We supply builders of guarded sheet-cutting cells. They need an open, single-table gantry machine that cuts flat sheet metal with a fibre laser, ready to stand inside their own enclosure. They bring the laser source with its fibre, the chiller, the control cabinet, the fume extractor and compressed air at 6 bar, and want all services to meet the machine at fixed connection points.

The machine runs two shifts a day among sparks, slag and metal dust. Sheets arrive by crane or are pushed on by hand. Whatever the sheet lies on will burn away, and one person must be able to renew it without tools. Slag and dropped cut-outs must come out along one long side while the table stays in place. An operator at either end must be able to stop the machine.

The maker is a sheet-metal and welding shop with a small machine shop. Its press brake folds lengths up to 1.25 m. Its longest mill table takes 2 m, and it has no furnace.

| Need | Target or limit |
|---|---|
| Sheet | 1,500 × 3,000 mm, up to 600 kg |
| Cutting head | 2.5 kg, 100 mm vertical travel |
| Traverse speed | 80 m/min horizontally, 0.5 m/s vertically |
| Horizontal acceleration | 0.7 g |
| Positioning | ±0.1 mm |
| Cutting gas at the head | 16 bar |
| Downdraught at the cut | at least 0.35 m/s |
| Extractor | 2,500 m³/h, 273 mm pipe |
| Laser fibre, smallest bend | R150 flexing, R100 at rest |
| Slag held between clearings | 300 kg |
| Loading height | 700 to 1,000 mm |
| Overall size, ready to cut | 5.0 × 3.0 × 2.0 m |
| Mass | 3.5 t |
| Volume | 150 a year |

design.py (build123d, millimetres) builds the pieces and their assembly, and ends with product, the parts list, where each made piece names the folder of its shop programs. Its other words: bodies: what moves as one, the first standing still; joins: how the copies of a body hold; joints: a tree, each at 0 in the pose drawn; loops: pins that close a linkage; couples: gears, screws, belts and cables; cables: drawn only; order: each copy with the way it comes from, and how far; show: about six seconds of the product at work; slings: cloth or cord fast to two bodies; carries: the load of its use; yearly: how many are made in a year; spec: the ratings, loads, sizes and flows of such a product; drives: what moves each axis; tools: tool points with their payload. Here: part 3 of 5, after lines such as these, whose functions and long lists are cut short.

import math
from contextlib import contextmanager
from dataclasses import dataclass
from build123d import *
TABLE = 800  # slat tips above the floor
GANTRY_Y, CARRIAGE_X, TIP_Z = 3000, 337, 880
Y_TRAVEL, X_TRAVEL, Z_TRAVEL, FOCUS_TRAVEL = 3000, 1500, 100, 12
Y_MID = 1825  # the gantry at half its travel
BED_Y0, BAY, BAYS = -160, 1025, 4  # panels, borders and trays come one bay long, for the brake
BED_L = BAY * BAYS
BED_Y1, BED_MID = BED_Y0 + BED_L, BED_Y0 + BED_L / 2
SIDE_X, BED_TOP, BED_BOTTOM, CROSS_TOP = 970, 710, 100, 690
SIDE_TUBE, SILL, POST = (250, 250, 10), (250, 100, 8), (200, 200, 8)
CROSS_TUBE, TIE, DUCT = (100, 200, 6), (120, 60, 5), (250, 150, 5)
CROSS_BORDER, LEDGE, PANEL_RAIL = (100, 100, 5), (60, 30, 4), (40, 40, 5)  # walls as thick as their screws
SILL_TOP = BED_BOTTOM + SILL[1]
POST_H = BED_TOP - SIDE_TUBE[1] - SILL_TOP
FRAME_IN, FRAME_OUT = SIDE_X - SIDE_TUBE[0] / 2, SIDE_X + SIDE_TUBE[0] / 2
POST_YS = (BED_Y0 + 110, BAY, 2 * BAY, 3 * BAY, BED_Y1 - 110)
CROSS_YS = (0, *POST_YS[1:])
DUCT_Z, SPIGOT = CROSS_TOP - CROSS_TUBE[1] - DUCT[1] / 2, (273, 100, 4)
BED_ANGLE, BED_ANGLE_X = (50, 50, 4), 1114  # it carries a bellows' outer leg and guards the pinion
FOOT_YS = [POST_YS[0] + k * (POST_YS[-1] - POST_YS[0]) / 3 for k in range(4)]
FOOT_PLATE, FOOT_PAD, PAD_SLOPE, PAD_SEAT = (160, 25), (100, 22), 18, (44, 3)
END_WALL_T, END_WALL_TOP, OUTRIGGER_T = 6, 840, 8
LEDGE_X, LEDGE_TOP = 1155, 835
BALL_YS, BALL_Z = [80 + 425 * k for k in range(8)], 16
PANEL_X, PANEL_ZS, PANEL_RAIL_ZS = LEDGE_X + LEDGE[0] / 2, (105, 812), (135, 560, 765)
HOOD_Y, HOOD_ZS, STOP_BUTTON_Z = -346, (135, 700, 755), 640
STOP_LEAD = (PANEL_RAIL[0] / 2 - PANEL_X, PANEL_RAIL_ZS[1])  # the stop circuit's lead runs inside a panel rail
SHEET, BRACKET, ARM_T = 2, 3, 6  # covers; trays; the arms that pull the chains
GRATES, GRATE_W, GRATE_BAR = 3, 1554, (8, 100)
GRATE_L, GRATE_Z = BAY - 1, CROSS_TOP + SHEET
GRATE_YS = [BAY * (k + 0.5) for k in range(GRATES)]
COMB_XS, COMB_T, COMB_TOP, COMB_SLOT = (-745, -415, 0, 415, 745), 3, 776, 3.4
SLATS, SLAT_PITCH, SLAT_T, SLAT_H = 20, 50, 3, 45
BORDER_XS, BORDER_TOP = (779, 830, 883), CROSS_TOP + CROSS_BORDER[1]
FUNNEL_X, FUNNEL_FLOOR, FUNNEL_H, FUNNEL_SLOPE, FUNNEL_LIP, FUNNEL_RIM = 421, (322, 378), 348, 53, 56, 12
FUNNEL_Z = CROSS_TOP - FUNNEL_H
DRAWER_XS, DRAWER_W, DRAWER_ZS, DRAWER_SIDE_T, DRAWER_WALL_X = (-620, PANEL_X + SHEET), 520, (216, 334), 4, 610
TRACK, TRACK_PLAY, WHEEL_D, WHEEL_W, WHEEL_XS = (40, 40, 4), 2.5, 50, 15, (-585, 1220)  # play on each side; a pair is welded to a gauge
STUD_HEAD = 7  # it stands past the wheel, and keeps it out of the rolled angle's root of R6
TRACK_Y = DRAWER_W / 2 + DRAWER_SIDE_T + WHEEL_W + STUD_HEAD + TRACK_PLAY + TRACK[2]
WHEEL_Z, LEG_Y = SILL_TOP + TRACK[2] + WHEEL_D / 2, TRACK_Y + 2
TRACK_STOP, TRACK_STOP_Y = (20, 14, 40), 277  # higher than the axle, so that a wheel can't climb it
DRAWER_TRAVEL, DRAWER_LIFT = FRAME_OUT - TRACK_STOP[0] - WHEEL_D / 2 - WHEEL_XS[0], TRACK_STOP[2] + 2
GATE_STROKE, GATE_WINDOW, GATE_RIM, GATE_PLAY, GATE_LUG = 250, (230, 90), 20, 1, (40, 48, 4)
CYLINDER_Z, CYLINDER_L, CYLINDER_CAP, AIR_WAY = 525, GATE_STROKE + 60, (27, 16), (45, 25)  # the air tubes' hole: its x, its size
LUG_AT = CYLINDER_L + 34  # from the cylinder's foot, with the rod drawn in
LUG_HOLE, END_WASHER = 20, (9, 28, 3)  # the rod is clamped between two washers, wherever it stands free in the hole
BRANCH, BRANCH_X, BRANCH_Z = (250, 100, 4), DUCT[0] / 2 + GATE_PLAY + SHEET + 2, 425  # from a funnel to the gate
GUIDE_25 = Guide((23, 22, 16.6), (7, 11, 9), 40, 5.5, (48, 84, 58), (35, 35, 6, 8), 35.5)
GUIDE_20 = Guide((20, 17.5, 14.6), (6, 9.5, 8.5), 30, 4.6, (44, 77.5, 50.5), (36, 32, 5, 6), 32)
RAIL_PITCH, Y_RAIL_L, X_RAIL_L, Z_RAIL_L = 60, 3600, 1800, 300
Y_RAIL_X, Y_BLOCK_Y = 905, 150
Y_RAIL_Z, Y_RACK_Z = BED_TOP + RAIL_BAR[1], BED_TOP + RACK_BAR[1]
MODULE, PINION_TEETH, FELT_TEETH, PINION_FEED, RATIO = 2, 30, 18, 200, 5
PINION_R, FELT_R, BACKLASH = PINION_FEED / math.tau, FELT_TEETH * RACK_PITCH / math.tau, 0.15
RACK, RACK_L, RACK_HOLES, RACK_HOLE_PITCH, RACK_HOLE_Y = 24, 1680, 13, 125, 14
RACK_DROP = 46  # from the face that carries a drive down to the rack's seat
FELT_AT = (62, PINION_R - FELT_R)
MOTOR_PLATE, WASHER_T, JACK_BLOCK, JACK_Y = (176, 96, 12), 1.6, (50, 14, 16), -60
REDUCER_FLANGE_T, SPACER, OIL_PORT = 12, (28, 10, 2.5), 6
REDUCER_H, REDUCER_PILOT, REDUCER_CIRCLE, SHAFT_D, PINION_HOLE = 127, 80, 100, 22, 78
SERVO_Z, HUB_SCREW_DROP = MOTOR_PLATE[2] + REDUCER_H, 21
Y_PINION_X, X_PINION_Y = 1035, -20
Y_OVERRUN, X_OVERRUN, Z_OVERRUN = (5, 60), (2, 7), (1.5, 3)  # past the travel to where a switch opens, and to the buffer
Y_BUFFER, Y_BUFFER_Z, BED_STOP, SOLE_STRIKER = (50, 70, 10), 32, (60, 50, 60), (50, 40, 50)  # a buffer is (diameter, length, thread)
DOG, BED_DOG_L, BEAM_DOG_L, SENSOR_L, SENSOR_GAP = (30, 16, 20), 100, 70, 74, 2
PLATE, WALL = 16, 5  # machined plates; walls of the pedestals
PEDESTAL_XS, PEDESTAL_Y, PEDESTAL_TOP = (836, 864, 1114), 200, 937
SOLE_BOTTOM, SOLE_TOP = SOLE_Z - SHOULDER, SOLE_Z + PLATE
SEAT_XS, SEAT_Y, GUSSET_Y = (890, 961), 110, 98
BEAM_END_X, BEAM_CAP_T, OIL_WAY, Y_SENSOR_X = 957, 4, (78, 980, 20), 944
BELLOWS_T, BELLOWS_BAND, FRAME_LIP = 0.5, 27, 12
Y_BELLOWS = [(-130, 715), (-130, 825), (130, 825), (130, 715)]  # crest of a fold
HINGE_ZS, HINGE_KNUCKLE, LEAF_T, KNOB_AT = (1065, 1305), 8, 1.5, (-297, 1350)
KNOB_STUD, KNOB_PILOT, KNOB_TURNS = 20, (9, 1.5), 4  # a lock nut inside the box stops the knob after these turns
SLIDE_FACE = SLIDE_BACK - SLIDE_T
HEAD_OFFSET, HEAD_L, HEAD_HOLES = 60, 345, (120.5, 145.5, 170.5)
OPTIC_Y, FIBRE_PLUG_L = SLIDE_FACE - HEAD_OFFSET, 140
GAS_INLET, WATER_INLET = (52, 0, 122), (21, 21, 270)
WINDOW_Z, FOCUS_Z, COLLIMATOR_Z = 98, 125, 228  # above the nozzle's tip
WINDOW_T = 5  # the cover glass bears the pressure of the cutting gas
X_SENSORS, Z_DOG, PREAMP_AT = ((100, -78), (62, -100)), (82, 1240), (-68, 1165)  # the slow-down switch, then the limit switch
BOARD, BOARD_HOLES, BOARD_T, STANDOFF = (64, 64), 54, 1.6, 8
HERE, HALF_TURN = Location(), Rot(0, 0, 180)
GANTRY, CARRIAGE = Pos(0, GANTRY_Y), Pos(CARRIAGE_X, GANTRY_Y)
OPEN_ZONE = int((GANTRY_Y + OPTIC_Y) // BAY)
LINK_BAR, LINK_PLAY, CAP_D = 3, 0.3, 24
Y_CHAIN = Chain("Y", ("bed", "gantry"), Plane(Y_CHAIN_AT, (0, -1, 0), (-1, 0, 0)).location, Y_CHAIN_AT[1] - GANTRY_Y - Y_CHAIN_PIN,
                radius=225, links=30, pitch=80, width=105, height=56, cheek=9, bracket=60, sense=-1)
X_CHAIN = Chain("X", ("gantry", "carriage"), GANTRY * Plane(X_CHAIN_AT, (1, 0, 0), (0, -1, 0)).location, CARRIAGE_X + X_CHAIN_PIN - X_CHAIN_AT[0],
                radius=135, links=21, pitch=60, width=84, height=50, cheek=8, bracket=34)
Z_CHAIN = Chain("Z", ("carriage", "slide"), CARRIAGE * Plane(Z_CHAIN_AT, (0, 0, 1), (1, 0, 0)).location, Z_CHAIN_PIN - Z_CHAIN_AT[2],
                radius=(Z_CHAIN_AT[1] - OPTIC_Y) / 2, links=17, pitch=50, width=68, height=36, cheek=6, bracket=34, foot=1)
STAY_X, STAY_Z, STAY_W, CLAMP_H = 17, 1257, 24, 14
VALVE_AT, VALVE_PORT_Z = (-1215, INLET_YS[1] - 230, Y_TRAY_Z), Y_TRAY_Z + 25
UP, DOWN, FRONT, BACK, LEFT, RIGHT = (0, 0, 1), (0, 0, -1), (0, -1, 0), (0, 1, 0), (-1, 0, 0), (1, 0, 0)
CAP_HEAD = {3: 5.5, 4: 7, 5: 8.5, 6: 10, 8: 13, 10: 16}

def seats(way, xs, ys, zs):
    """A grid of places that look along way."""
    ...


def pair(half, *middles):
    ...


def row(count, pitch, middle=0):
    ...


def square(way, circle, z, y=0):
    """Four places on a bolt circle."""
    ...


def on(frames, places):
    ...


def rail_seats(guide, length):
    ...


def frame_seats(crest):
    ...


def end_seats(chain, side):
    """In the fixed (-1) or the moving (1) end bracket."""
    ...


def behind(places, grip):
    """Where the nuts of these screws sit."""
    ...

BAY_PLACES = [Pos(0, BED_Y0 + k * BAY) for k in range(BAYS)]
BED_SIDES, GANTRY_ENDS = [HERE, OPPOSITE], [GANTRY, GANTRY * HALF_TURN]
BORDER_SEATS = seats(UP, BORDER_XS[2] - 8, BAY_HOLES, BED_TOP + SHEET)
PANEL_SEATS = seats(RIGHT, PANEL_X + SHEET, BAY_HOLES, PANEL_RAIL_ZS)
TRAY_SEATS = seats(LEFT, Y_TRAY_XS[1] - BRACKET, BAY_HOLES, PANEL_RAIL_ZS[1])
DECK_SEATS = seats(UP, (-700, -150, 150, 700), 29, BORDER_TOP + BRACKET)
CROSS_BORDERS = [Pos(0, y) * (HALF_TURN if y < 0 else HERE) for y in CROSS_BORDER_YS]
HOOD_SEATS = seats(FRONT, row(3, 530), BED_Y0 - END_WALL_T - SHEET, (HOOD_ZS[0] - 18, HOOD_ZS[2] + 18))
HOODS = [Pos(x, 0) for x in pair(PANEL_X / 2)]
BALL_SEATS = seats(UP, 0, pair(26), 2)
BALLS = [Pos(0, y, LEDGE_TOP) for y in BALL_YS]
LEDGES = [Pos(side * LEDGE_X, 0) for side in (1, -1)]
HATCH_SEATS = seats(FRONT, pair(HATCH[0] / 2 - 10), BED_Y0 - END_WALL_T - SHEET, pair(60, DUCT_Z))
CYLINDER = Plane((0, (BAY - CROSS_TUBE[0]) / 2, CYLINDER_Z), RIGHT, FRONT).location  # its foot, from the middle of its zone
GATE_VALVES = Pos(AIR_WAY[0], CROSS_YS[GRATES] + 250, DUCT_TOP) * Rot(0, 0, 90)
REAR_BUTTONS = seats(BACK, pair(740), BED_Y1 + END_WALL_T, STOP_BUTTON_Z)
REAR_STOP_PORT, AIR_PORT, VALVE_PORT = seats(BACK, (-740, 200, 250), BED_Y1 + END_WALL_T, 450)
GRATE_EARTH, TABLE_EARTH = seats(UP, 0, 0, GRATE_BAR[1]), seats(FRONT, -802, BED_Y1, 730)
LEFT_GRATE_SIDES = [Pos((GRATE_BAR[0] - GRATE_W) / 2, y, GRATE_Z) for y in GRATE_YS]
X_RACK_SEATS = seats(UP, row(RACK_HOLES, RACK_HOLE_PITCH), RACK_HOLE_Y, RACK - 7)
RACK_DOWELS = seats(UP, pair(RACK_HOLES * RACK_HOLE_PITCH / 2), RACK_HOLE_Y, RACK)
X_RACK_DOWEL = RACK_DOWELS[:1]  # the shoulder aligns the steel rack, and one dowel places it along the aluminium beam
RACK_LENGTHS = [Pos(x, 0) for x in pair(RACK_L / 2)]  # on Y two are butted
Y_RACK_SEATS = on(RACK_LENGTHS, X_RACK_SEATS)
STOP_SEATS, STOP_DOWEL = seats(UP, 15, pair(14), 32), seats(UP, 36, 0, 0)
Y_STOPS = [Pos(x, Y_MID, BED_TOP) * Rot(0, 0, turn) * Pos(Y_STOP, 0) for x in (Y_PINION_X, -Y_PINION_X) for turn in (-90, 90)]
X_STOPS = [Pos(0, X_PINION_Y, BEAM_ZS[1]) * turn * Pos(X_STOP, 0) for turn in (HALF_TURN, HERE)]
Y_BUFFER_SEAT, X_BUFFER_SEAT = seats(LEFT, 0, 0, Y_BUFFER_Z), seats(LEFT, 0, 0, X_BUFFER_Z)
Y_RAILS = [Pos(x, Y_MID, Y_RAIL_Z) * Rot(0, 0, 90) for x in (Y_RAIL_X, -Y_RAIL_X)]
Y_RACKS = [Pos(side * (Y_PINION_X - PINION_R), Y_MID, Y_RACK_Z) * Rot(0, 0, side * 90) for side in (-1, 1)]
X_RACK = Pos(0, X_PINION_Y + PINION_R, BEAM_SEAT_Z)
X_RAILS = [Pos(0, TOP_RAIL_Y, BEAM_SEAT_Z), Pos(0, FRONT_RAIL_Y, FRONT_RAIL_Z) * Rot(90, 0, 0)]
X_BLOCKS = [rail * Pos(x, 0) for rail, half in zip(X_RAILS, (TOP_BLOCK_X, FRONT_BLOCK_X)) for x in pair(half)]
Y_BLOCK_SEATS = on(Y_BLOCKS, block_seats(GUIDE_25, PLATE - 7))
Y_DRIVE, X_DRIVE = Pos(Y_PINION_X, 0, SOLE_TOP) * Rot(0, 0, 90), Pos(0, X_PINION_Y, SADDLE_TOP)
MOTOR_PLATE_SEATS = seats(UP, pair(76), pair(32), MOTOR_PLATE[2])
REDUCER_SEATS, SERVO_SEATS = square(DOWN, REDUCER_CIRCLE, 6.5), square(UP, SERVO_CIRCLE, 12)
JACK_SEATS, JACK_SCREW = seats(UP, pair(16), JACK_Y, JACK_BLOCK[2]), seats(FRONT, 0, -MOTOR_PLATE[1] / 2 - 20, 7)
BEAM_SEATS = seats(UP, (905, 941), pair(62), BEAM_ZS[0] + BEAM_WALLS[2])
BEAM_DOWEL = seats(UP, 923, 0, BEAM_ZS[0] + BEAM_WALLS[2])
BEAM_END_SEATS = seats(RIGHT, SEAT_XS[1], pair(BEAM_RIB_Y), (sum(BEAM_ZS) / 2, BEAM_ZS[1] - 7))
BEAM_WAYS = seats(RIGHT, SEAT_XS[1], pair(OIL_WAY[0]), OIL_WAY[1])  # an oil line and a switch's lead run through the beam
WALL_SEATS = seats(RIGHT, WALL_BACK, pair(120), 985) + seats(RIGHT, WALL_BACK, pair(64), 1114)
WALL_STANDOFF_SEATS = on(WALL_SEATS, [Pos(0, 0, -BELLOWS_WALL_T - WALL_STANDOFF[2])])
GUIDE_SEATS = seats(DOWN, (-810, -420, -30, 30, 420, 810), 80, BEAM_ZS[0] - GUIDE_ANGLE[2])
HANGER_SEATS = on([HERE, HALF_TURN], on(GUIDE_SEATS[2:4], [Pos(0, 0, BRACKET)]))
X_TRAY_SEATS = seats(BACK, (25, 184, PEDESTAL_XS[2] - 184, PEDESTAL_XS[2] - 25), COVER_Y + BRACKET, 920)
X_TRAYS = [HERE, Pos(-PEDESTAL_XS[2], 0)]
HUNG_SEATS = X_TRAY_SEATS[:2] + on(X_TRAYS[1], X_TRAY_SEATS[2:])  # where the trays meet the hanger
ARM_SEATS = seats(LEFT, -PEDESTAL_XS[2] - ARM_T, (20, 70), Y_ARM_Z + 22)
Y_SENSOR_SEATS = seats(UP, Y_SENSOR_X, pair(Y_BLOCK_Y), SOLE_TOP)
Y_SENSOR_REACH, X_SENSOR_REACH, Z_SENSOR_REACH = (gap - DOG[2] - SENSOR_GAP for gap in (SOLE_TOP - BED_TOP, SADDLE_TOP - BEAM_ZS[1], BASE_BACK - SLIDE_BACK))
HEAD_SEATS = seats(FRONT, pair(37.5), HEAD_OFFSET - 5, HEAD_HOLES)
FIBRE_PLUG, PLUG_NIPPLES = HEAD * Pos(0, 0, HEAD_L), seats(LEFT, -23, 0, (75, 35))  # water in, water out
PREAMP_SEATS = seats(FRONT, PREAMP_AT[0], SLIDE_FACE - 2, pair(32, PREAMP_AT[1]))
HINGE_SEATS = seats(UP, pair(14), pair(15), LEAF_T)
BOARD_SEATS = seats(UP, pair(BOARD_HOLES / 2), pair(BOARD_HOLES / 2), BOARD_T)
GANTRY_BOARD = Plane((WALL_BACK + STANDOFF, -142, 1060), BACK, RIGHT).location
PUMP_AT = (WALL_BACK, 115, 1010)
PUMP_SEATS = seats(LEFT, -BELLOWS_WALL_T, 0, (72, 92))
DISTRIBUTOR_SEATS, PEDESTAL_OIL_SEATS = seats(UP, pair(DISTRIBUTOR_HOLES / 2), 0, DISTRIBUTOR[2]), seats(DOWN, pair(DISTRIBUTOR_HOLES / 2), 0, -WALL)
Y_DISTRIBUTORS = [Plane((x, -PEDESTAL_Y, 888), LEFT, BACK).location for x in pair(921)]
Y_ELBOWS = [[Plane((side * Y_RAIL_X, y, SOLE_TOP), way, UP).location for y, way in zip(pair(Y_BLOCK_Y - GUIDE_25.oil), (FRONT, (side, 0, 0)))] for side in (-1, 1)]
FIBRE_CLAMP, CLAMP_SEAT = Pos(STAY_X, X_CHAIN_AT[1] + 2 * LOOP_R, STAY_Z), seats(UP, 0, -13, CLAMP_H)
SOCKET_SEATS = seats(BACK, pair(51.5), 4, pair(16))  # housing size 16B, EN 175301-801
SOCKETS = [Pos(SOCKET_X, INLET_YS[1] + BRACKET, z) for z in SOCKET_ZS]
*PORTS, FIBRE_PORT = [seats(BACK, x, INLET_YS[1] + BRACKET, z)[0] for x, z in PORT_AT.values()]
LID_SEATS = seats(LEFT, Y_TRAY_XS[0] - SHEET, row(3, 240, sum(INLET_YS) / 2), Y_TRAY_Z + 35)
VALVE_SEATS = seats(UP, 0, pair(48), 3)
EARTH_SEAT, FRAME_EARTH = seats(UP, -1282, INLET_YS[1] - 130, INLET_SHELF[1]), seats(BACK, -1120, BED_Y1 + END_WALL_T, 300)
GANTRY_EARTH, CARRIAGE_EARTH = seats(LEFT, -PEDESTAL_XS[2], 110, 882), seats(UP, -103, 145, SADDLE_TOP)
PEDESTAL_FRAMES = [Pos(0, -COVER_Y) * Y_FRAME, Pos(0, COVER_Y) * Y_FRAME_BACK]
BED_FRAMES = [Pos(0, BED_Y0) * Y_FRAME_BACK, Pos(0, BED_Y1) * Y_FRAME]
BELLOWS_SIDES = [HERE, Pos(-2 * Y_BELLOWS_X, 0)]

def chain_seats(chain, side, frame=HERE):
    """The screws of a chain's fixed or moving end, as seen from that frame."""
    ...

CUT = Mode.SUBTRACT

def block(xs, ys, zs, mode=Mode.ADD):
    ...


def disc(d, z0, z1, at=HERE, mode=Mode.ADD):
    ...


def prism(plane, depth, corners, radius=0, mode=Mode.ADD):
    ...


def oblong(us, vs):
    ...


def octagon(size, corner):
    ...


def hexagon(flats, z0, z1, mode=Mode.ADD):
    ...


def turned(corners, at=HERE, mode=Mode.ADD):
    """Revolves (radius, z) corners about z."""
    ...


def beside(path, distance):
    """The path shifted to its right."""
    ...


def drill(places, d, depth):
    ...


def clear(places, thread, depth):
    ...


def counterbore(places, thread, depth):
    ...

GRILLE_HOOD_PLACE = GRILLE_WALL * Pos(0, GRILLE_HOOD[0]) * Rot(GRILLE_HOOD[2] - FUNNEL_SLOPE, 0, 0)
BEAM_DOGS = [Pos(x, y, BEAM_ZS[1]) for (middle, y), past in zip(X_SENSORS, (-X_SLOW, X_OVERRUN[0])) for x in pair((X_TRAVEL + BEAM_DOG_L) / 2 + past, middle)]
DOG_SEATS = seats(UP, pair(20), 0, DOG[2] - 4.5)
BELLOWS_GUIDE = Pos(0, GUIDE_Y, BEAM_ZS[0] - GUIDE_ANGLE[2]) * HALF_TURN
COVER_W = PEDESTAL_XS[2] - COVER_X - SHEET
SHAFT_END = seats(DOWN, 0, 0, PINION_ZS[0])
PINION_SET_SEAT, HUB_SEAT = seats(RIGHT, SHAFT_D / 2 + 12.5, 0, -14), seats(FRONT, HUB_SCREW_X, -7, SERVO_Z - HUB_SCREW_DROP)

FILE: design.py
# ================================================================ bought: cutting head
def make_head():
    with BuildPart() as part:
        turned([(0, 22), (21, 22), (21, 14), (21.5, 14), (27, 40), (27, 50), (0, 50)])  # sensor cone
        turned([(12.1, 14), (21, 14), (21, 22), (14, 22), (14, 16), (12.1, 16)])  # lock ring
        prism(Plane.XY.offset(50), 155, octagon(64, 6))  # window and focus units
        prism(Plane.XY.offset(205), 50, octagon(57, 5))  # collimator
        turned([(0, 255), (22.5, 255), (22.5, 317), (17.5, 317), (17.5, 331), (14, HEAD_L), (0, HEAD_L)])  # QBH socket
        block(pair(26), (32, 48), (114, 177))
        block(pair(45), (48, HEAD_OFFSET), (114, 177))
        counterbore(HEAD_SEATS, 5, 5)
        block(pair(26), (-35, -32), (90, 108))  # window drawer
        for place in seats(FRONT, pair(19), -35, 99):
            disc(11, 0, 8, place)
        block((32, GAS_INLET[0] + 9), pair(11), (81, 104))
        disc(16, -18, 0, Pos(GAS_INLET))
        block((-46, -32), pair(11), (67, 79))  # sensor socket
        for place in seats(UP, pair(WATER_INLET[0]), *WATER_INLET[1:]):
            disc(12, -15, 0, place)
        low, high = pair(10 + FOCUS_TRAVEL / 2, FOCUS_Z)
        turned([(0, 14), (5, 14), (13, 90), (13, low), (20, low), (20, high), (13, high), (13, 240), (8, 300), (8, HEAD_L), (0, HEAD_L)], mode=CUT)  # the beam's way
        disc(30, *pair(WINDOW_T / 2, WINDOW_Z), mode=CUT)
        disc(30, *pair(3, COLLIMATOR_Z), mode=CUT)
        drill([Pos(GAS_INLET)], 6, 37)  # the gas enters under the cover glass
        drill(seats(RIGHT, GAS_INLET[0] + 1, 0, GAS_INLET[2] - 33), 5, GAS_INLET[0])
        drill(seats(UP, pair(WATER_INLET[0]), *WATER_INLET[1:]), 5, 28)  # the water cools the collimator
        drill(seats(RIGHT, *WATER_INLET[:2], WATER_INLET[2] - 25), 4, 2 * WATER_INLET[0])
        drill(seats(FRONT, 0, -32, FOCUS_Z), 10, 14)
        drill(seats(FRONT, 0, -27, FOCUS_Z), 16, 3)
    return part.part


def make_ceramic_ring():
    with BuildPart() as part:
        turned([(7, 10.5), (12, 10.5), (12, 16), (14, 16), (14, 22), (7, 22)])
    return part.part


def make_nozzle():
    with BuildPart() as part:
        turned([(0.75, 0), (2.5, 0), (14, 8), (14, 10.5), (7, 10.5), (7, 16), (5, 16)])
    return part.part


def make_lens(thickness):
    with BuildPart() as part:
        Cylinder(15, thickness)
    return part.part


def make_lens_holder():
    with BuildPart() as part:
        turned([(13, -10), (19.95, -10), (19.95, 10), (13, 10), (13, 3), (15, 3), (15, -3), (13, -3)])
    return part.part


def make_focus_dial():
    with BuildPart() as part:
        turned([(0, -11.5), (5, -11.5), (5, -8), (8, -8), (8, -5), (5, -5), (5, 0), (15, 0), (15, 6), (0, 6)])
    return part.part


def make_fibre_plug():
    with BuildPart() as part:
        turned([(0, -40), (8, -40), (8, 0), (14, 0), (14, 18), (11, 18), (11, 90), (7, 96), (7, FIBRE_PLUG_L), (0, FIBRE_PLUG_L)])
        for place in PLUG_NIPPLES:
            disc(9, -14, 0, place)
        turned(oblong((5, 8.5), (30, 80)), mode=CUT)  # water jacket
        drill(PLUG_NIPPLES, 4, 17)
    return part.part


def make_preamplifier():
    x, z = PREAMP_AT
    with BuildPart() as part:
        block(pair(14, x), (SLIDE_FACE - 2, SLIDE_FACE), pair(38, z))
        block(pair(14, x), (SLIDE_FACE - 28, SLIDE_FACE), pair(25, z))
        clear(PREAMP_SEATS, 4, 2)
    return part.part


# ================================================================ bought: bellows and chains
def make_bellows(crest, folds, flank, length):
    """Pleated along z, with a flat collar at each end; the folds get shallower as it is drawn out."""
    step = (length - 2) / folds / 2
    depth, skin = math.sqrt(flank ** 2 - step ** 2), BELLOWS_T * flank / step
    outlines = [beside(crest, d) + beside(crest, d + skin)[::-1] for d in (0, depth)]
    with BuildPart() as part:
        add(Solid.make_loft([Wire.make_polygon([(*p, 1 + k * step) for p in outlines[k % 2]]) for k in range(2 * folds + 1)], ruled=True))
        for z in (0, length - 1):
            prism(Plane.XY.offset(z), 1, crest + beside(crest, BELLOWS_BAND)[::-1])
    return part.part


def make_bellows_frame(crest):
    top = max(z for _, z in crest)
    with BuildPart() as part:
        prism(Plane.XY, SHEET, crest + beside(crest, BELLOWS_BAND)[::-1])
        block(pair(max(u for u, z in crest if z == top)), (top, top + FRAME_LIP), (0, SHEET))
        clear(frame_seats(crest), 4, SHEET)
    return part.part


def chain_cheeks(chain, xs, eye=None, stud=None):
    """Both side plates: an outer leaf with an eye at one x, an inner leaf with a stud at the other."""
    r, outside, pin = chain.height / 2, chain.width / 2, chain.height / 3
    inside, split = outside - chain.cheek, outside - chain.cheek / 2
    for side in (1, -1):
        span = lambda a, b: sorted((side * a, side * b))
        block(xs, pair(r), span(inside, outside))
        if eye is not None:
            disc(2 * (r + LINK_PLAY), *span(inside - LINK_PLAY, split + LINK_PLAY / 2), Pos(eye, 0), CUT)
            block((eye, xs[0]), pair(r), span(split + LINK_PLAY / 2, outside))
            disc(2 * r, *span(split + LINK_PLAY / 2, outside), Pos(eye, 0))
            disc(pin + LINK_PLAY, *span(split, outside), Pos(eye, 0), CUT)
        if stud is not None:
            disc(2 * (r + LINK_PLAY), *span(split - LINK_PLAY / 2, outside), Pos(stud, 0), CUT)
            block((xs[1], stud), pair(r), span(inside, split - LINK_PLAY / 2))
            disc(2 * r, *span(inside, split - LINK_PLAY / 2), Pos(stud, 0))
            disc(pin, *span(inside, outside + LINK_PLAY), Pos(stud, 0))
            disc(8, *span(split, outside + LINK_PLAY), Pos(stud, 0), CUT)


def make_chain_link(chain):
    r, between = chain.height / 2, pair(chain.width / 2 - chain.cheek)
    with BuildPart() as part:
        block((4, chain.pitch - 4), (-r, LINK_BAR - r), between)  # lid
        if chain is Z_CHAIN:  # a sunk panel, and a hole at each latch
            block(pair(9, chain.pitch / 2), (-r, 0.8 - r), pair(14), CUT)
            for z in pair(between[1] - 5):
                block(pair(3, chain.pitch / 2), (-r, LINK_BAR - r), pair(2.5, z), CUT)
        block((0.7 * r, chain.pitch - 0.7 * r), (r - LINK_BAR, r), between)  # bar on the inside of the bend
        chain_cheeks(chain, (0.6 * r, chain.pitch - 0.6 * r), eye=0, stud=chain.pitch)
    return part.part


def make_chain_end(chain, side):
    r, foot = chain.height / 2, chain.foot if side < 0 else 1
    with BuildPart() as part:
        block((side * 0.7 * r, side * chain.bracket), (foot * (r - LINK_BAR), foot * r), pair(chain.width / 2 - chain.cheek))
        if side > 0:
            chain_cheeks(chain, (0.6 * r, chain.bracket), eye=0)
        else:
            chain_cheeks(chain, (-chain.bracket, -0.6 * r), stud=0)
        clear(end_seats(chain, side), 5, LINK_BAR)
    return part.part


def make_pivot_cap():
    with BuildPart() as part:
        turned([(0, -3.5), (4, -3.5), (4, 0), (CAP_D / 2, 0), (CAP_D / 2 - 1, 1.2), (0, 1.2)])
    return part.part


# ================================================================ bought: fittings
def make_ball_cup():
    with BuildPart() as part:
        prism(Plane.XY, 2, [(8, -34), (22, -10), (22, 10), (8, 34), (-8, 34), (-22, 10), (-22, -10), (-8, -34)], 6)
        turned([(0, 2), (19, 2), (19, 16), (16, 20), (0, 22)])
        with Locations((0, 0, BALL_Z)):
            Sphere(12.8, mode=CUT)
        clear(BALL_SEATS, 4, 2)
    return part.part


def make_ball():
    with BuildPart() as part:
        Sphere(12.7)
    return part.part


def make_wheel():
    with BuildPart() as part:
        disc(WHEEL_D, 3.1, WHEEL_W - 0.1)
        disc(12.1, 0, WHEEL_W, mode=CUT)
        disc(22, 11.9, WHEEL_W, mode=CUT)
    return part.part


def make_wheel_stud():
    top = WHEEL_W + STUD_HEAD
    with BuildPart() as part:
        turned([(0, -18), (5, -18), (5, 0), (9, 0), (9, 3), (6, 3), (6, 12), (9, 12), (9, top - 2), (7, top), (0, top)])
        hexagon(5, top - 5, top, CUT)
    return part.part


def make_hinge_leaf(side):
    """A butt hinge 50 x 44; the fixed leaf (-1) has the outer knuckles and the pin."""
    axis = Pos(0, 0, HINGE_KNUCKLE / 2) * Rot(90, 0, 0)
    with BuildPart() as part:
        block((side * 4.3, side * 22), pair(25), (0, LEAF_T))
        for ys in [pair(8)] if side > 0 else [(-25, -8.1), (8.1, 25)]:
            block((0, side * 5), ys, (0, LEAF_T))
            disc(HINGE_KNUCKLE, *ys, axis)
        if side > 0:
            disc(4.1, -25, 25, axis, CUT)
        else:
            disc(4, -25, 25, axis)
        clear(HINGE_SEATS[2:] if side > 0 else HINGE_SEATS[:2], 4, LEAF_T)
    return part.part


def make_door_knob():
    with BuildPart() as part:
        turned([(0, -KNOB_STUD), (2.5, -KNOB_STUD), (2.5, 0), (11, 0), (11, 24), (9, 30), (0, 30)])
        disc(KNOB_PILOT[0], -KNOB_PILOT[1], 0)
    return part.part


def make_stop_button_body():
    with BuildPart() as part:
        turned([(0, -40), (10, -40), (10, -13), (11, -13), (11, 0), (14.75, 0), (14.75, 11), (9.1, 11), (9.1, 4), (10.1, 4), (10.1, -3), (0, -3)])
    return part.part


def make_stop_button_head():
    with BuildPart() as part:
        turned([(0, 2), (10, 2), (10, 4), (9, 4), (9, 20), (20, 20), (20, 30), (16, 36), (8, 39), (0, 39)])
    return part.part


def make_ring_nut():
    with BuildPart() as part:
        disc(29, 0, 6)
        disc(22, 0, 6, mode=CUT)
    return part.part


def make_socket():  # rectangular, keyed, size 16B
    with BuildPart() as part:
        block(pair(56.5), (0, 4), pair(21.5))
        block(pair(39), (-25, 29), pair(17))
        block(pair(36), (12, 29), pair(14), CUT)
        block((24, 36), (12, 29), (10, 14))  # key
        clear(SOCKET_SEATS, 4, 4)
    return part.part


def make_bulkhead(thread, flats, bore):
    with BuildPart() as part:
        disc(thread, -12, 20)
        hexagon(flats, 0, 6)
        disc(bore, -12, 20, mode=CUT)
    return part.part


TRIM_LS = (196, 46)  # on a pedestal; in the upright


def make_edge_trim(length):
    with BuildPart() as part:
        block(pair(length / 2), pair(WALL / 2 + 1.5), (-5, 2))
        block(pair(length / 2), pair(WALL / 2), (-5, 0), CUT)
    return part.part


def make_grommet(hole, bore, t):
    r, lip = hole / 2, hole / 2 + 2
    with BuildPart() as part:
        turned([(bore / 2, -t - 2), (r, -t - 2), (lip, -t), (r, -t), (r, 0), (lip, 0), (lip, 2), (bore / 2, 2)])
    return part.part


def make_fibre_clamp():
    with BuildPart() as part:
        block(pair(STAY_W / 2), (-21, 9), (0, CLAMP_H))
        drill(seats(RIGHT, STAY_W / 2, 0, CLAMP_H / 2), 7.2, STAY_W)
        clear(CLAMP_SEAT, 5, CLAMP_H)
    return part.part


def make_valves():
    with BuildPart() as part:
        block(pair(22), pair(56), (0, 3))
        block(pair(22), pair(40), (3, 36))
        for y in row(3, 27):
            disc(24, 36, 56, Pos(8, y))
        clear(VALVE_SEATS, 5, 3)
    return part.part


def shank(d, length):
    tip = min(0.12 * d, 0.6)
    return [(0, -length), (d / 2 - tip, -length), (d / 2, tip - length), (d / 2, 0)]


def make_cap_screw(d, length):  # ISO 4762
    with BuildPart() as part:
        turned(shank(d, length) + [(CAP_HEAD[d] / 2, 0), (CAP_HEAD[d] / 2, 0.9 * d), (0.45 * CAP_HEAD[d], d), (0, d)])
        hexagon({3: 2.5, 4: 3, 5: 4, 6: 5, 8: 6, 10: 8}[d], 0.45 * d, d, CUT)
    return part.part


def make_button_screw(d, length):  # ISO 7380
    with BuildPart() as part:
        turned(shank(d, length) + [(0.95 * d, 0), (0.95 * d, 0.08 * d), (0.86 * d, 0.22 * d), (0.38 * d, 0.55 * d), (0, 0.55 * d)])
        hexagon({3: 1.9, 4: 2.5, 5: 3, 8: 5}[d], 0.2 * d, 0.55 * d, CUT)
    return part.part


def make_set_screw(d, length):  # ISO 4026
    with BuildPart() as part:
        turned(shank(d, length) + [(0, 0)])
        hexagon(d / 2, -0.65 * d, 0, CUT)
    return part.part


def make_levelling_screw():  # ISO 4017
    with BuildPart() as part:
        turned(shank(24, 80) + [(0, 0)])
        hexagon(36, 0, 15)
    return part.part


def make_thin_nut(d):  # ISO 4035
    with BuildPart() as part:
        hexagon(1.5 * d, 0, d / 2)
        disc(d, 0, d / 2, mode=CUT)
    return part.part


def make_lock_nut(d):  # ISO 10511
    flats, steel, height = {4: (7, 3.2, 5), 5: (8, 4.7, 6.2), 6: (10, 5.2, 7), 10: (16, 8.4, 11.4)}[d]
    with BuildPart() as part:
        hexagon(flats, 0, steel)
        turned([(0, steel), (0.47 * flats, steel), (0.4 * flats, height), (0, height)])
        disc(d, 0, height, mode=CUT)
    return part.part


def make_plain_nut(d, flats, height):
    with BuildPart() as part:
        hexagon(flats, 0, height)
        disc(d, 0, height, mode=CUT)
    return part.part


def make_washer(bore, outside, t):
    with BuildPart() as part:
        disc(outside, 0, t)
        disc(bore, 0, t, mode=CUT)
    return part.part


def make_dowel(d, length):  # ISO 2338
    with BuildPart() as part:
        disc(d, 0, length)
        chamfer(part.edges().filter_by(GeomType.CIRCLE), d / 10)
    return part.part


def make_standoff(thread, flats, length, stud_length):
    with BuildPart() as part:
        hexagon(flats, 0, length)
        disc(thread, -stud_length, 0)
        disc(thread, length - 2 * thread, length, mode=CUT)
    return part.part


# ================================================================ where each copy stands, in the order of assembly
COPIES, JOINS, JOINTS, COUPLES, LOOPS, SLINGS, ORDER = {}, [], [], [], [], [], []


def xyz(vector):
    return [round(v, 4) for v in Vector(vector)]


def stand(piece, body, places):
    """Notes where copies of a piece stand and what carries them; gives their names."""
    known = COPIES.setdefault(piece, [])
    first = len(known)
    known += [(body, place) for place in on(places, [HERE])]
    return [f"{piece}-{k + 1}" for k in range(first, len(known))]


def bring(names, way=UP, travel=900, first=None):
    """They come from that way; first are the moves that free them before."""
    route = {"path": [*map(xyz, first), xyz(Vector(way) * travel)]} if first else {"from": xyz(way), "travel": travel}
    ORDER.append({"put": names, **route})
    return names


def join(kind, these, those):
    """Shares the longer list out evenly over the shorter."""
    count = max(len(these), len(those))
    JOINS.extend([these[k * len(these) // count], those[k * len(those) // count], kind] for k in range(count))


def fit(piece, body, places, way=UP, travel=900, first=None, **joins):
    names = bring(stand(piece, body, places), way, travel, first)
    for kind, hosts in joins.items():
        for host in hosts:
            join(kind, names, host if isinstance(host, list) else [host])
    return names


def screw(piece, body, places, travel=60):
    """Each copy comes along its own axis. On the gantry, a screw that has no lock nut gets medium thread locker."""
    names, steps = stand(piece, body, places), {}
    for name, place in zip(names, places):
        steps.setdefault(tuple(xyz(Plane(place).z_dir)), []).append(name)
    for way, together in steps.items():
        bring(together, way, travel)
    return names


def bolt(thread, length, body, places, grip):
    screw(f"Button screw M{thread}x{length}", body, places)
    screw(f"Lock nut M{thread}", body, behind(places, grip), 20)


def weld_nuts(thread, body, places, grip, host):
    join("weld", screw(f"Weld nut M{thread}", body, behind(places, grip)), host)


def pin_racks(body, places, dowels, hosts):
    """A rack comes with pilot holes of 5.7. Screwed down, it is reamed together with its seat, and its own part of each hole is then opened to a slip fit."""
    join("press", screw("Dowel 6x30", body, on(on(places, dowels), [Pos(0, 0, -RACK - 12)]), 100), hosts)


@contextmanager
def aside(name, way=UP, travel=900, first=None):
    """What is fitted in here is built on the bench and comes as one."""
    start = len(ORDER)
    yield
    ORDER[start:] = [{"group": name, "steps": ORDER[start:]}]
    bring(["@" + name], way, travel, first)


def joint(name, kind, parent, place, **words):
    """It moves the body of the same name about or along the place's z."""
    JOINTS.append({"name": name, "type": kind, "on": parent, "moves": name, "at": xyz(place.position), "axis": xyz(Plane(place).z_dir), **words})


def weld_bed():
    sill_z = BED_BOTTOM + SILL[1] / 2
    sills = fit("Sill", "bed", on(BED_SIDES, [Pos(SIDE_X, BED_MID, sill_z)]))
    fit("Tie", "bed", [Pos(0, y, sill_z) for y in POST_YS], weld=sills)
    tracks = fit("Track", "bed", on([Pos(0, y) * turn for y in GRATE_YS for turn in (HERE, HALF_TURN)], [Pos(0, -TRACK_Y, SILL_TOP)]), weld=sills)
    fit("Track stop", "bed", [Pos(FRAME_OUT - TRACK_STOP[0] / 2, y, SILL_TOP + TRACK[2]) for y in pair(TRACK_STOP_Y, *GRATE_YS)], weld=[tracks])
    stations = [Pos(0, y) * turn for turn in (HERE, HALF_TURN) for y in POST_YS]
    posts = fit("Post", "bed", on(stations, [Pos(SIDE_X, 0, SILL_TOP + POST_H / 2)]), weld=[sills])
    sides = fit("Side tube", "bed", on(BED_SIDES, [Pos(SIDE_X, BED_MID, BED_TOP - SIDE_TUBE[1] / 2)]), weld=[posts])
    crosses = fit("Cross tube", "bed", [Pos(0, y, CROSS_TOP - CROSS_TUBE[1] / 2) for y in CROSS_YS], weld=sides)
    duct = fit("Duct", "bed", Pos(0, BED_MID, DUCT_Z), BACK, BED_L + 100, weld=crosses)
    fit("Drawer cover", "bed", [Pos(0, y) for y in GRATE_YS], RIGHT, 2000, weld=duct)
    fit("Cross border", "bed", on(CROSS_BORDERS, [Pos(0, 0, BORDER_TOP - CROSS_BORDER[1] / 2)]), weld=[crosses[:1] + crosses[3:]])
    rails = [Pos(side * Y_RAIL_X, Y_MID, Y_RAIL_Z) * Rot(0, 0, -side * 90) for side in (1, -1)]
    for x in pair(Y_RAIL_L / 4):
        fit("Rail bar", "bed", on(rails, [Pos(x, 0)]), weld=[sides])
    for length in RACK_LENGTHS:
        fit("Rack bar", "bed", on(Y_RACKS, [length]), weld=[sides[::-1]])
    fit("Bed stop", "bed", Y_STOPS, weld=[sides])
    dog_ys = pair((Y_TRAVEL + BED_DOG_L) / 2 + Y_BLOCK_Y + Y_OVERRUN[0], Y_MID)
    fit("Bed dog", "bed", [Pos(-Y_SENSOR_X, y, BED_TOP) * Rot(0, 0, 90) for y in dog_ys], weld=sides[1:])
    fit("Bed dog", "bed", Pos(Y_SENSOR_X, dog_ys[0], BED_TOP) * Rot(0, 0, 90), weld=sides[:1])
    outriggers = fit("Outrigger", "bed", stations, weld=[sides, sills])
    fit("Bed angle", "bed", on(BED_SIDES, [Pos(BED_ANGLE_X, BED_MID, BED_TOP) * Rot(0, 0, 90)]), weld=[sides])
    fit("Ledge", "bed", on(LEDGES, [Pos(0, BED_MID, LEDGE_TOP - LEDGE[1] / 2)]), weld=[outriggers])
    for side, way, hosts in zip(BED_SIDES, (RIGHT, LEFT), (outriggers[:len(POST_YS)], outriggers[len(POST_YS):])):
        fit("Panel rail", "bed", [side * Pos(PANEL_X - PANEL_RAIL[0] / 2, BED_MID, z) for z in PANEL_RAIL_ZS], way, weld=hosts)
    fit("Front wall", "bed", HERE, FRONT, weld=sides + sills + duct)
    wall = fit("Rear wall", "bed", HERE, BACK, weld=sides + sills + duct)
    fit("Spigot", "bed", seats(BACK, 0, BED_Y1 + END_WALL_T, DUCT_Z), BACK, weld=wall)
    feet = on(BED_SIDES, [Pos(SIDE_X, y) for y in FOOT_YS])
    plate_z = BED_BOTTOM - FOOT_PLATE[1]
    fit("Foot plate", "bed", on(feet, [Pos(0, 0, plate_z)]), DOWN, 60, weld=[sills])
    for k, foot in enumerate(feet):
        with aside(f"foot {k + 1}", DOWN, 100):
            leg = fit("Levelling screw", "bed", on(foot, seats(DOWN, 0, 0, FOOT_PAD[1] - PAD_SEAT[1] + 15)))
            fit("Thin nut M24", "bed", on(foot, seats(DOWN, 0, 0, plate_z)), UP, 100)
        join("rests", leg, fit("Foot pad", "bed", foot, DOWN, 30))


def fit_ways():
    """The left rail is the master; the beam's right end is bolted last, where the gantry runs free."""
    fit("Y rail", "bed", Y_RAILS)
    screw("Cap screw M6x30", "bed", on(Y_RAILS, rail_seats(GUIDE_25, Y_RAIL_L)))
    fit("Y rack", "bed", Y_RACKS)
    screw("Cap screw M6x30", "bed", on(Y_RACKS, Y_RACK_SEATS))
    pin_racks("bed", [place for _, place in COPIES["Rack bar"]], RACK_DOWELS, [f"Rack bar-{k + 1}" for k in range(4)])
    for y in pair(Y_BLOCK_Y, GANTRY_Y - Y_MID):
        fit("Y block", "gantry", on(Y_RAILS, [Pos(y, 0)]), first=[(0, Y_RAIL_L / 2 - y + 60, 0)])
    screw("Y buffer", "bed", on(Y_STOPS, Y_BUFFER_SEAT))


def fit_stop_button(name, place, wall):
    unit = bring(stand("Stop button", "bed", place) + stand("Stop button head", name, place), Plane(place).z_dir)
    screw("Ring nut", "bed", behind([place], wall), 40)
    joint(name, "slide", "bed", place, range=[-5, 0], holds_by=unit)


def fit_end_walls():
    fit("Duct hatch", "bed", HERE, FRONT)
    screw("Button screw M5x8", "bed", HATCH_SEATS + TABLE_EARTH)
    for side, place in zip(("left", "right"), REAR_BUTTONS):
        fit_stop_button(f"rear {side} stop", place, END_WALL_T)
    for piece, place in (("Stop socket", REAR_STOP_PORT), ("Bulkhead union", AIR_PORT), ("Valve socket", VALVE_PORT)):
        screw(piece, "bed", [place])


def fit_gates():
    for k, y in enumerate(GRATE_YS):
        name, foot, out = f"gate {k + 1}", Pos(0, y) * CYLINDER, 0 if k == OPEN_ZONE else GATE_STROKE
        air_way, lug = [foot * Pos(AIR_WAY[0], 0)], foot * Pos(0, 0, LUG_AT + out)
        screw("Tube grommet", "bed", air_way + behind(air_way, CROSS_TUBE[0]))
        with aside(name, first=[(0, -25, 0)]):  # the barrel turns on its rod into the cross tube; the rod's nuts are tightened last
            fit("Gate lug", name, lug, weld=fit("Gate", name, Pos(0, y - out)))
            face, on_washer = [lug * Pos(0, 0, GATE_LUG[2] / 2)], [Pos(0, 0, END_WASHER[2])]
            with aside(f"cylinder {k + 1}", BACK, 600):
                bring(stand("Gate cylinder", "bed", foot) + stand("Gate rod", name, foot * Pos(0, 0, out)))
                fit("Thin nut M8", name, on(behind(face, GATE_LUG[2]), on_washer), FRONT, 60)
                fit("End washer", name, behind(face, GATE_LUG[2]), FRONT, 60)
            screw("End washer", name, face)
            screw("Thin nut M8", name, on(face, on_washer))
        joint(name, "slide", "bed", foot, range=[-out, GATE_STROKE - out])
    fit("Gate valves", "bed", GATE_VALVES)
    screw("Button screw M5x8", "bed", on(GATE_VALVES, VALVE_SEATS))

def fit_table():
    for k, y in enumerate(GRATE_YS):
        funnels = []
        for side, turn in (("right", HERE), ("left", HALF_TURN)):
            place = Pos(0, y, FUNNEL_Z) * turn * Pos(FUNNEL_X, 0)
            with aside(f"{side} funnel {k + 1}"):
                funnels += fit("Funnel", "bed", place, rests=[f"Cross tube-{k + 1}", f"Cross tube-{k + 2}"])
                fit("Grille hood", "bed", place * GRILLE_HOOD_PLACE, weld=funnels[-1:])
                fit("Branch", "bed", Pos(0, y, BRANCH_Z) * turn * Pos(BRANCH_X, 0), DOWN, weld=funnels[-1:])
        grate = Pos(0, y, GRATE_Z)
        with aside(f"grate {k + 1}"):
            ends = fit("Grate end", "bed", [grate * Pos(0, v) for v in pair((GRATE_L - GRATE_BAR[0]) / 2)], rests=funnels)
            fit("Grate side", "bed", [grate * Pos(x, 0) * Rot(0, 0, 90) for x in pair((GRATE_W - GRATE_BAR[0]) / 2)], weld=ends)
            combs = fit("Comb", "bed", [grate * Pos(x, 0) for x in COMB_XS], weld=ends)
        fit("Slat", "bed", [Pos(0, v, TABLE) for v in row(SLATS, SLAT_PITCH, y)], rests=combs)
    screw("Button screw M4x8", "bed", on(LEFT_GRATE_SIDES, GRATE_EARTH))
    bays = on(BED_SIDES, BAY_PLACES)
    fit("Border", "bed", bays)
    fit("Front deck", "bed", HERE)
    fit("Rear deck", "bed", HERE)
    screw("Button screw M5x8", "bed", on(bays, BORDER_SEATS) + on(CROSS_BORDERS, DECK_SEATS))
    for place in on(LEDGES, BALLS):
        bring(stand("Ball cup", "bed", place) + stand("Ball", "bed", place * Pos(0, 0, BALL_Z)))
    screw("Button screw M4x6", "bed", on(on(LEDGES, BALLS), BALL_SEATS))


def fit_cladding():
    bays = on(BED_SIDES, BAY_PLACES)
    fit("Drawer panel", "bed", bays[:GRATES], RIGHT)
    fit("Side panel", "bed", bays[GRATES:BAYS], RIGHT)
    fit("Side panel", "bed", bays[BAYS:], LEFT)
    shared = on(BAY_PLACES, TRAY_SEATS)[:8]  # these hold the trays too
    screw("Button screw M5x8", "bed", [seat for seat in on(bays, PANEL_SEATS) if all((seat.position - other.position).length > 10 for other in shared)])
    fit("Y tray", "bed", BAY_PLACES[:2], LEFT)
    with aside("inlet box", LEFT):
        box = fit("Inlet box", "bed", HERE)
        weld_nuts(5, "bed", LID_SEATS, SHEET + BRACKET, box)
        plate = fit("Inlet plate", "bed", HERE, BACK, weld=box)
        fit("Inlet shelf", "bed", HERE, LEFT, weld=box + plate)
    screw("Button screw M5x10", "bed", shared)
    fit_chain_end(Y_CHAIN, -1)
    fit("Gas valves", "bed", Pos(VALVE_AT), LEFT, first=[(0, 0, 60)])
    screw("Button screw M5x16", "bed", behind(on(Pos(VALVE_AT), VALVE_SEATS), 3 + BRACKET))
    fit("Lock nut M5", "bed", on(Pos(VALVE_AT), VALVE_SEATS), LEFT, first=[(0, 0, 60)])
    bolt(5, 12, "bed", EARTH_SEAT, BRACKET)
    screw("Cap screw M6x10", "bed", FRAME_EARTH)
    for piece, place in zip(("Power socket", "Signal socket"), SOCKETS):
        fit(piece, "bed", place, BACK, 100)
    bolt(4, 16, "bed", on(SOCKETS, SOCKET_SEATS), 4 + BRACKET)
    screw("Bulkhead union", "bed", PORTS)
    screw("Thin nut M14x1", "bed", behind(PORTS, BRACKET))
    screw("Split gland", "bed", [FIBRE_PORT])
    screw("Gland nut", "bed", behind([FIBRE_PORT], BRACKET))
    screw("Stop gland", "bed", seats(FRONT, STOP_LEAD[0], BED_Y0 - END_WALL_T, STOP_LEAD[1]))
    screw("Stop socket", "bed", seats(BACK, STOP_LEAD[0], BED_Y1 + END_WALL_T, STOP_LEAD[1]))
    for hood, side in zip(HOODS, (-1, 1)):
        name, button = ("left", "right")[side > 0], on(hood, seats(FRONT, 0, HOOD_Y, STOP_BUTTON_Z))[0]
        with aside(f"{name} hood", FRONT):
            fit("Hood cheek", "bed", hood * Pos(side * (PANEL_X - 1 + SHEET) / 2, 0), (side, 0, 0), weld=fit("Front hood", "bed", hood))
            fit_stop_button(f"{name} stop", button, SHEET)
    screw("Button screw M5x8", "bed", on(HOODS, HOOD_SEATS))


def fit_drawer(name, place):
    joint(name, "slide", "bed", on(place, seats(RIGHT, 0, 0, WHEEL_Z))[0], range=[0, DRAWER_TRAVEL], lifts_off=True)
    with aside(name, RIGHT, 400, first=[(DRAWER_TRAVEL, 0, 0), (0, 0, DRAWER_LIFT)]):  # its rear wheels are lifted over the stops
        pan = fit("Drawer pan", name, place)
        sides = [fit("Drawer side", name, place * Pos(0, way * (DRAWER_W + DRAWER_SIDE_T) / 2), (0, way, 0), weld=pan) for way in (-1, 1)]
        fit("Drawer wall", name, place, weld=pan + sides)
        front = fit("Drawer front", name, place, RIGHT, weld=pan + sides)
        fit("Drawer handle", name, place * Pos(DRAWER_XS[1] + DRAWER_SIDE_T, 0, DRAWER_ZS[1]), RIGHT, weld=front)
        hubs = list(zip(WHEEL_XS, (DRAWER_W / 2 + DRAWER_SIDE_T, LEG_Y), (WHEEL_Z, WHEEL_D / 2)))
        axles = [place * Plane((x, way * y, z), RIGHT, (0, way, 0)).location for way in (-1, 1) for x, y, z in hubs]
        for k, axle in enumerate(axles):
            bring(stand("Wheel stud", name, axle) + stand("Wheel", f"{name} wheel {k + 1}", axle), Plane(axle).z_dir, 30)
            joint(f"{name} wheel {k + 1}", "hinge", name, axle)
        screw("Lock nut M10", name, behind(axles, DRAWER_SIDE_T))


def meshed(frame, rack, radius, at=(0, 0)):
    """A gear's place, turned so that its teeth lie in the rack's gaps."""
    place = frame * Pos(*at)
    return place * Rot(0, 0, math.degrees((rack.inverse() * place).position.X / radius))


def fit_felt_gear(axis, body, frame, rack):
    place = meshed(frame, rack, FELT_R, FELT_AT)
    bring(stand("Felt gear axle", body, place) + stand("Felt gear", f"{axis} felt gear", place), DOWN, 60)
    joint(f"{axis} felt gear", "hinge", body, place * Pos(0, 0, RACK / 2 - RACK_DROP))


def fit_rack_drive(axis, body, frame, rack):
    """Servo, reducer and pinion on a slotted plate, which a jack screw pushes into mesh."""
    shaft, rotor, turned_in = f"{axis} pinion", f"{axis} rotor", meshed(frame, rack, PINION_R)
    servo = Pos(frame.position) * Pos(0, 0, SERVO_Z)
    fit("Jack block", body, frame)
    screw("Cap screw M5x30", body, on(frame, JACK_SEATS), 400)
    with aside(f"{axis} drive", first=[Plane(frame).y_dir * -2.25 * MODULE]):
        reducer = bring(stand("Reducer housing", body, frame * Pos(0, 0, MOTOR_PLATE[2])) + stand("Reducer output", shaft, turned_in) + stand("Reducer input", rotor, frame))
        fit("Motor plate", body, frame, DOWN, 100)
        screw("Cap screw M6x30", body, on(frame, REDUCER_SEATS))
        for nut in on(frame, square(UP, REDUCER_CIRCLE, MOTOR_PLATE[2] + REDUCER_FLANGE_T)):
            x, y, _ = nut.position - frame.position
            fit("Lock nut M6", body, nut, Vector(x, y).normalized(), 150, first=[(0, 0, 20)])
        fit("Pinion spacer", shaft, turned_in, DOWN, 60)
        fit("Key", shaft, turned_in, Plane(turned_in).x_dir, 150)
        fit("Pinion", shaft, turned_in, DOWN, 60)
        screw("End washer", shaft, on(turned_in, SHAFT_END))
        screw("Button screw M8x16", shaft, on(on(turned_in, SHAFT_END), [Pos(0, 0, 3)]))
        screw("Set screw M6x10", shaft, on(turned_in, PINION_SET_SEAT))
    screw("Washer M8", body, on(frame, MOTOR_PLATE_SEATS), 400)
    screw("Cap screw M8x25", body, on(frame * Pos(0, 0, WASHER_T), MOTOR_PLATE_SEATS), 400)
    screw("Set screw M6x20", body, on(frame, JACK_SCREW), 200)
    motor = bring(stand(f"{axis[0]} servo", body, servo) + stand(f"{axis[0]} servo rotor", rotor, servo))
    join("clamp", reducer[-1:], motor[-1:])
    screw("Cap screw M8x25", body, on(servo, SERVO_SEATS), 400)
    screw("Cap screw M6x20", rotor, on(frame, HUB_SEAT), 200)
    joint(shaft, "hinge", body, frame)
    joint(rotor, "hinge", body, servo)


def fit_switches(body, nuts, reach):
    screw("Limit switch", body, on(nuts, [Pos(0, 0, -reach)]), 500)
    screw("Thin nut M12x1", body, nuts, 500)


def fit_pedestal(axis, turn, rack):
    end, outward = GANTRY * turn, Plane(turn).x_dir
    with aside(f"{axis} pedestal"):
        sole = fit("Pedestal sole", "gantry", end)
        gussets = fit("Gusset", "gantry", [end * Pos(0, y) for y in pair(GUSSET_Y)], weld=sole)
        seat = fit("Beam seat", "gantry", end, weld=gussets)
        skirt = fit("Pedestal skirt", "gantry", end, -outward, weld=sole + seat)
        side = fit("Pedestal side", "gantry", end, outward, weld=sole)
        for piece, way in (("Pedestal front", -1), ("Pedestal back", 1)):
            fit(piece, "gantry", GANTRY * Pos(0, way * (PEDESTAL_Y + WALL / 2)) * turn, (0, way, 0), weld=sole + skirt + side)
        fit("Sole striker", "gantry", [end * Pos(Y_PINION_X, y, SOLE_BOTTOM) for y in pair(PEDESTAL_Y - SOLE_STRIKER[1] / 2)], DOWN, weld=sole)
        fit_felt_gear(axis, "gantry", end * Y_DRIVE, rack)
    screw("Cap screw M6x16", "gantry", on(end, Y_BLOCK_SEATS))
    fit("Dowel 8x20", "gantry", on(end * Pos(0, 0, -20), BEAM_DOWEL), press=seat)


def fit_beam():
    with aside("beam"):
        beam = fit("Beam", "gantry", GANTRY)
        screw("X rail", "gantry", on(GANTRY, X_RAILS))
        screw("Cap screw M5x20", "gantry", on(on(GANTRY, X_RAILS), rail_seats(GUIDE_20, X_RAIL_L)))
        for blocks in (X_BLOCKS[::2], X_BLOCKS[1::2]):
            fit("X block", "carriage", on(CARRIAGE, blocks), RIGHT)
        fit("X rack", "gantry", GANTRY * X_RACK)
        screw("Cap screw M6x30", "gantry", on(GANTRY * X_RACK, X_RACK_SEATS))
        pin_racks("gantry", GANTRY * X_RACK, X_RACK_DOWEL, beam)
        fit("Beam dog", "gantry", on(GANTRY, BEAM_DOGS))
        screw("Cap screw M4x25", "gantry", on(on(GANTRY, BEAM_DOGS), DOG_SEATS))
        stops = on(GANTRY, X_STOPS)
        fit("Dowel 8x20", "gantry", on(on(stops, STOP_DOWEL), [Pos(0, 0, -10)]), press=beam)
        fit("Stop block", "gantry", stops)
        screw("Cap screw M8x45", "gantry", on(stops, STOP_SEATS))
        screw("X buffer", "gantry", on(stops, X_BUFFER_SEAT))
        for side, end in zip(("right", "left"), GANTRY_ENDS):
            with aside(f"{side} beam end", Plane(end).x_dir):
                fit("Beam cap", "gantry", end)
                screw("Wall grommet", "gantry", on(end, BEAM_WAYS))
            screw("Button screw M5x16", "gantry", on(end, BEAM_END_SEATS))
            screw("Wall standoff", "gantry", on(end, WALL_STANDOFF_SEATS))
            with aside(f"{side} bellows wall", Plane(end).x_dir):
                fit("Bellows wall", "gantry", end)
                if side == "left":
                    fit_board("gantry", end * GANTRY_BOARD)
                    fit("Oil pump", "gantry", end * Pos(PUMP_AT), LEFT)
                    screw("Button screw M5x12", "gantry", on(end * Pos(PUMP_AT), PUMP_SEATS))
            screw("Button screw M5x12", "gantry", on(end, WALL_SEATS))
        fit("Bellows guide", "gantry", on(GANTRY_ENDS, [BELLOWS_GUIDE]), DOWN)
        screw("Button screw M5x10", "gantry", on(GANTRY_ENDS, GUIDE_SEATS[:2] + GUIDE_SEATS[4:]))
        fit("Tray hanger", "gantry", GANTRY, DOWN)
        screw("Button screw M5x12", "gantry", on(GANTRY, HANGER_SEATS))
    screw("Washer M10", "gantry", on(GANTRY_ENDS, BEAM_SEATS), 300)
    screw("Cap screw M10x25", "gantry", on(on(GANTRY_ENDS, BEAM_SEATS), [Pos(0, 0, 2)]), 300)
    fit("X tray", "gantry", on(GANTRY, X_TRAYS))
    screw("Button screw M5x8", "gantry", on(GANTRY, X_TRAY_SEATS[2:] + on(X_TRAYS[1], X_TRAY_SEATS[:2])))
    bolt(5, 16, "gantry", on(GANTRY, HUNG_SEATS), 2 * BRACKET)
    edges = [GANTRY * Pos(x, PEDESTAL_Y + WALL / 2, PEDESTAL_TOP) for x in pair(PEDESTAL_XS[2] - COVER_W / 2)]
    fit("Long edge trim", "gantry", edges, glue=[["Pedestal back-1", "Pedestal back-2"]])


def fit_board(body, place):
    screw("Standoff", body, on(place * Pos(0, 0, -STANDOFF - BOARD_T), BOARD_SEATS))
    screw("Sensor board", body, [place])
    screw("Button screw M3x6", body, on(place, BOARD_SEATS))


def fit_chain_end(chain, side, way=UP):
    body, place = chain.between[side > 0], chain.plane if side < 0 else chain.places()[-1]
    caps = pivot_caps(chain, body, place) if side < 0 else []
    bring(stand(f"{chain.axis} chain {'fixed' if side < 0 else 'moving'} end", body, place) + caps, way, 100)
    if side < 0 and chain is not Z_CHAIN:  # in a tray
        bolt(5, 16, body, chain_seats(chain, side), LINK_BAR + BRACKET)
    else:
        screw("Button screw M5x10", body, chain_seats(chain, side))


def fit_gantry():
    ends = list(zip(("Y1", "Y2"), (HALF_TURN, HERE), Y_RACKS))
    for axis, turn, rack in ends:
        fit_pedestal(axis, turn, rack)
    # Each side runs to its own front switch, which squares the gantry.
    fit_switches("gantry", on(GANTRY_ENDS[1], Y_SENSOR_SEATS) + on(GANTRY, Y_SENSOR_SEATS[:1]), Y_SENSOR_REACH)
    for axis, turn, rack in ends:
        fit_rack_drive(axis, "gantry", GANTRY * turn * Y_DRIVE, rack)
    for side in BELLOWS_SIDES:
        for piece, near, far in zip(("Front bellows", "Rear bellows"), PEDESTAL_FRAMES, BED_FRAMES):
            fit_bellows(piece, "Y", Y_BELLOWS, ("gantry", side * GANTRY * near), ("bed", side * far))
    for way, distributor, elbows in zip((LEFT, RIGHT), on(GANTRY, Y_DISTRIBUTORS), Y_ELBOWS):
        screw("Oil elbow", "gantry", on(GANTRY, elbows))
        fit("Pedestal distributor", "gantry", distributor, first=[Vector(way) * 30])
        screw("Button screw M5x16", "gantry", on(distributor, PEDESTAL_OIL_SEATS))
    fit_beam()
    fit("Chain arm", "gantry", GANTRY, LEFT)
    screw("Button screw M5x12", "gantry", on(GANTRY, ARM_SEATS))
    screw("Button screw M5x8", "gantry", on(GANTRY, GANTRY_EARTH))
    fit_chain_end(Y_CHAIN, 1)
    fit_chain_end(X_CHAIN, -1)


def fit_oiling(body, distributor, elbows):
    screw("Oil elbow", body, on(CARRIAGE, elbows))
    screw("Carriage distributor", body, [CARRIAGE * distributor])
    screw("Cap screw M4x25", body, on(CARRIAGE * distributor, DISTRIBUTOR_SEATS))
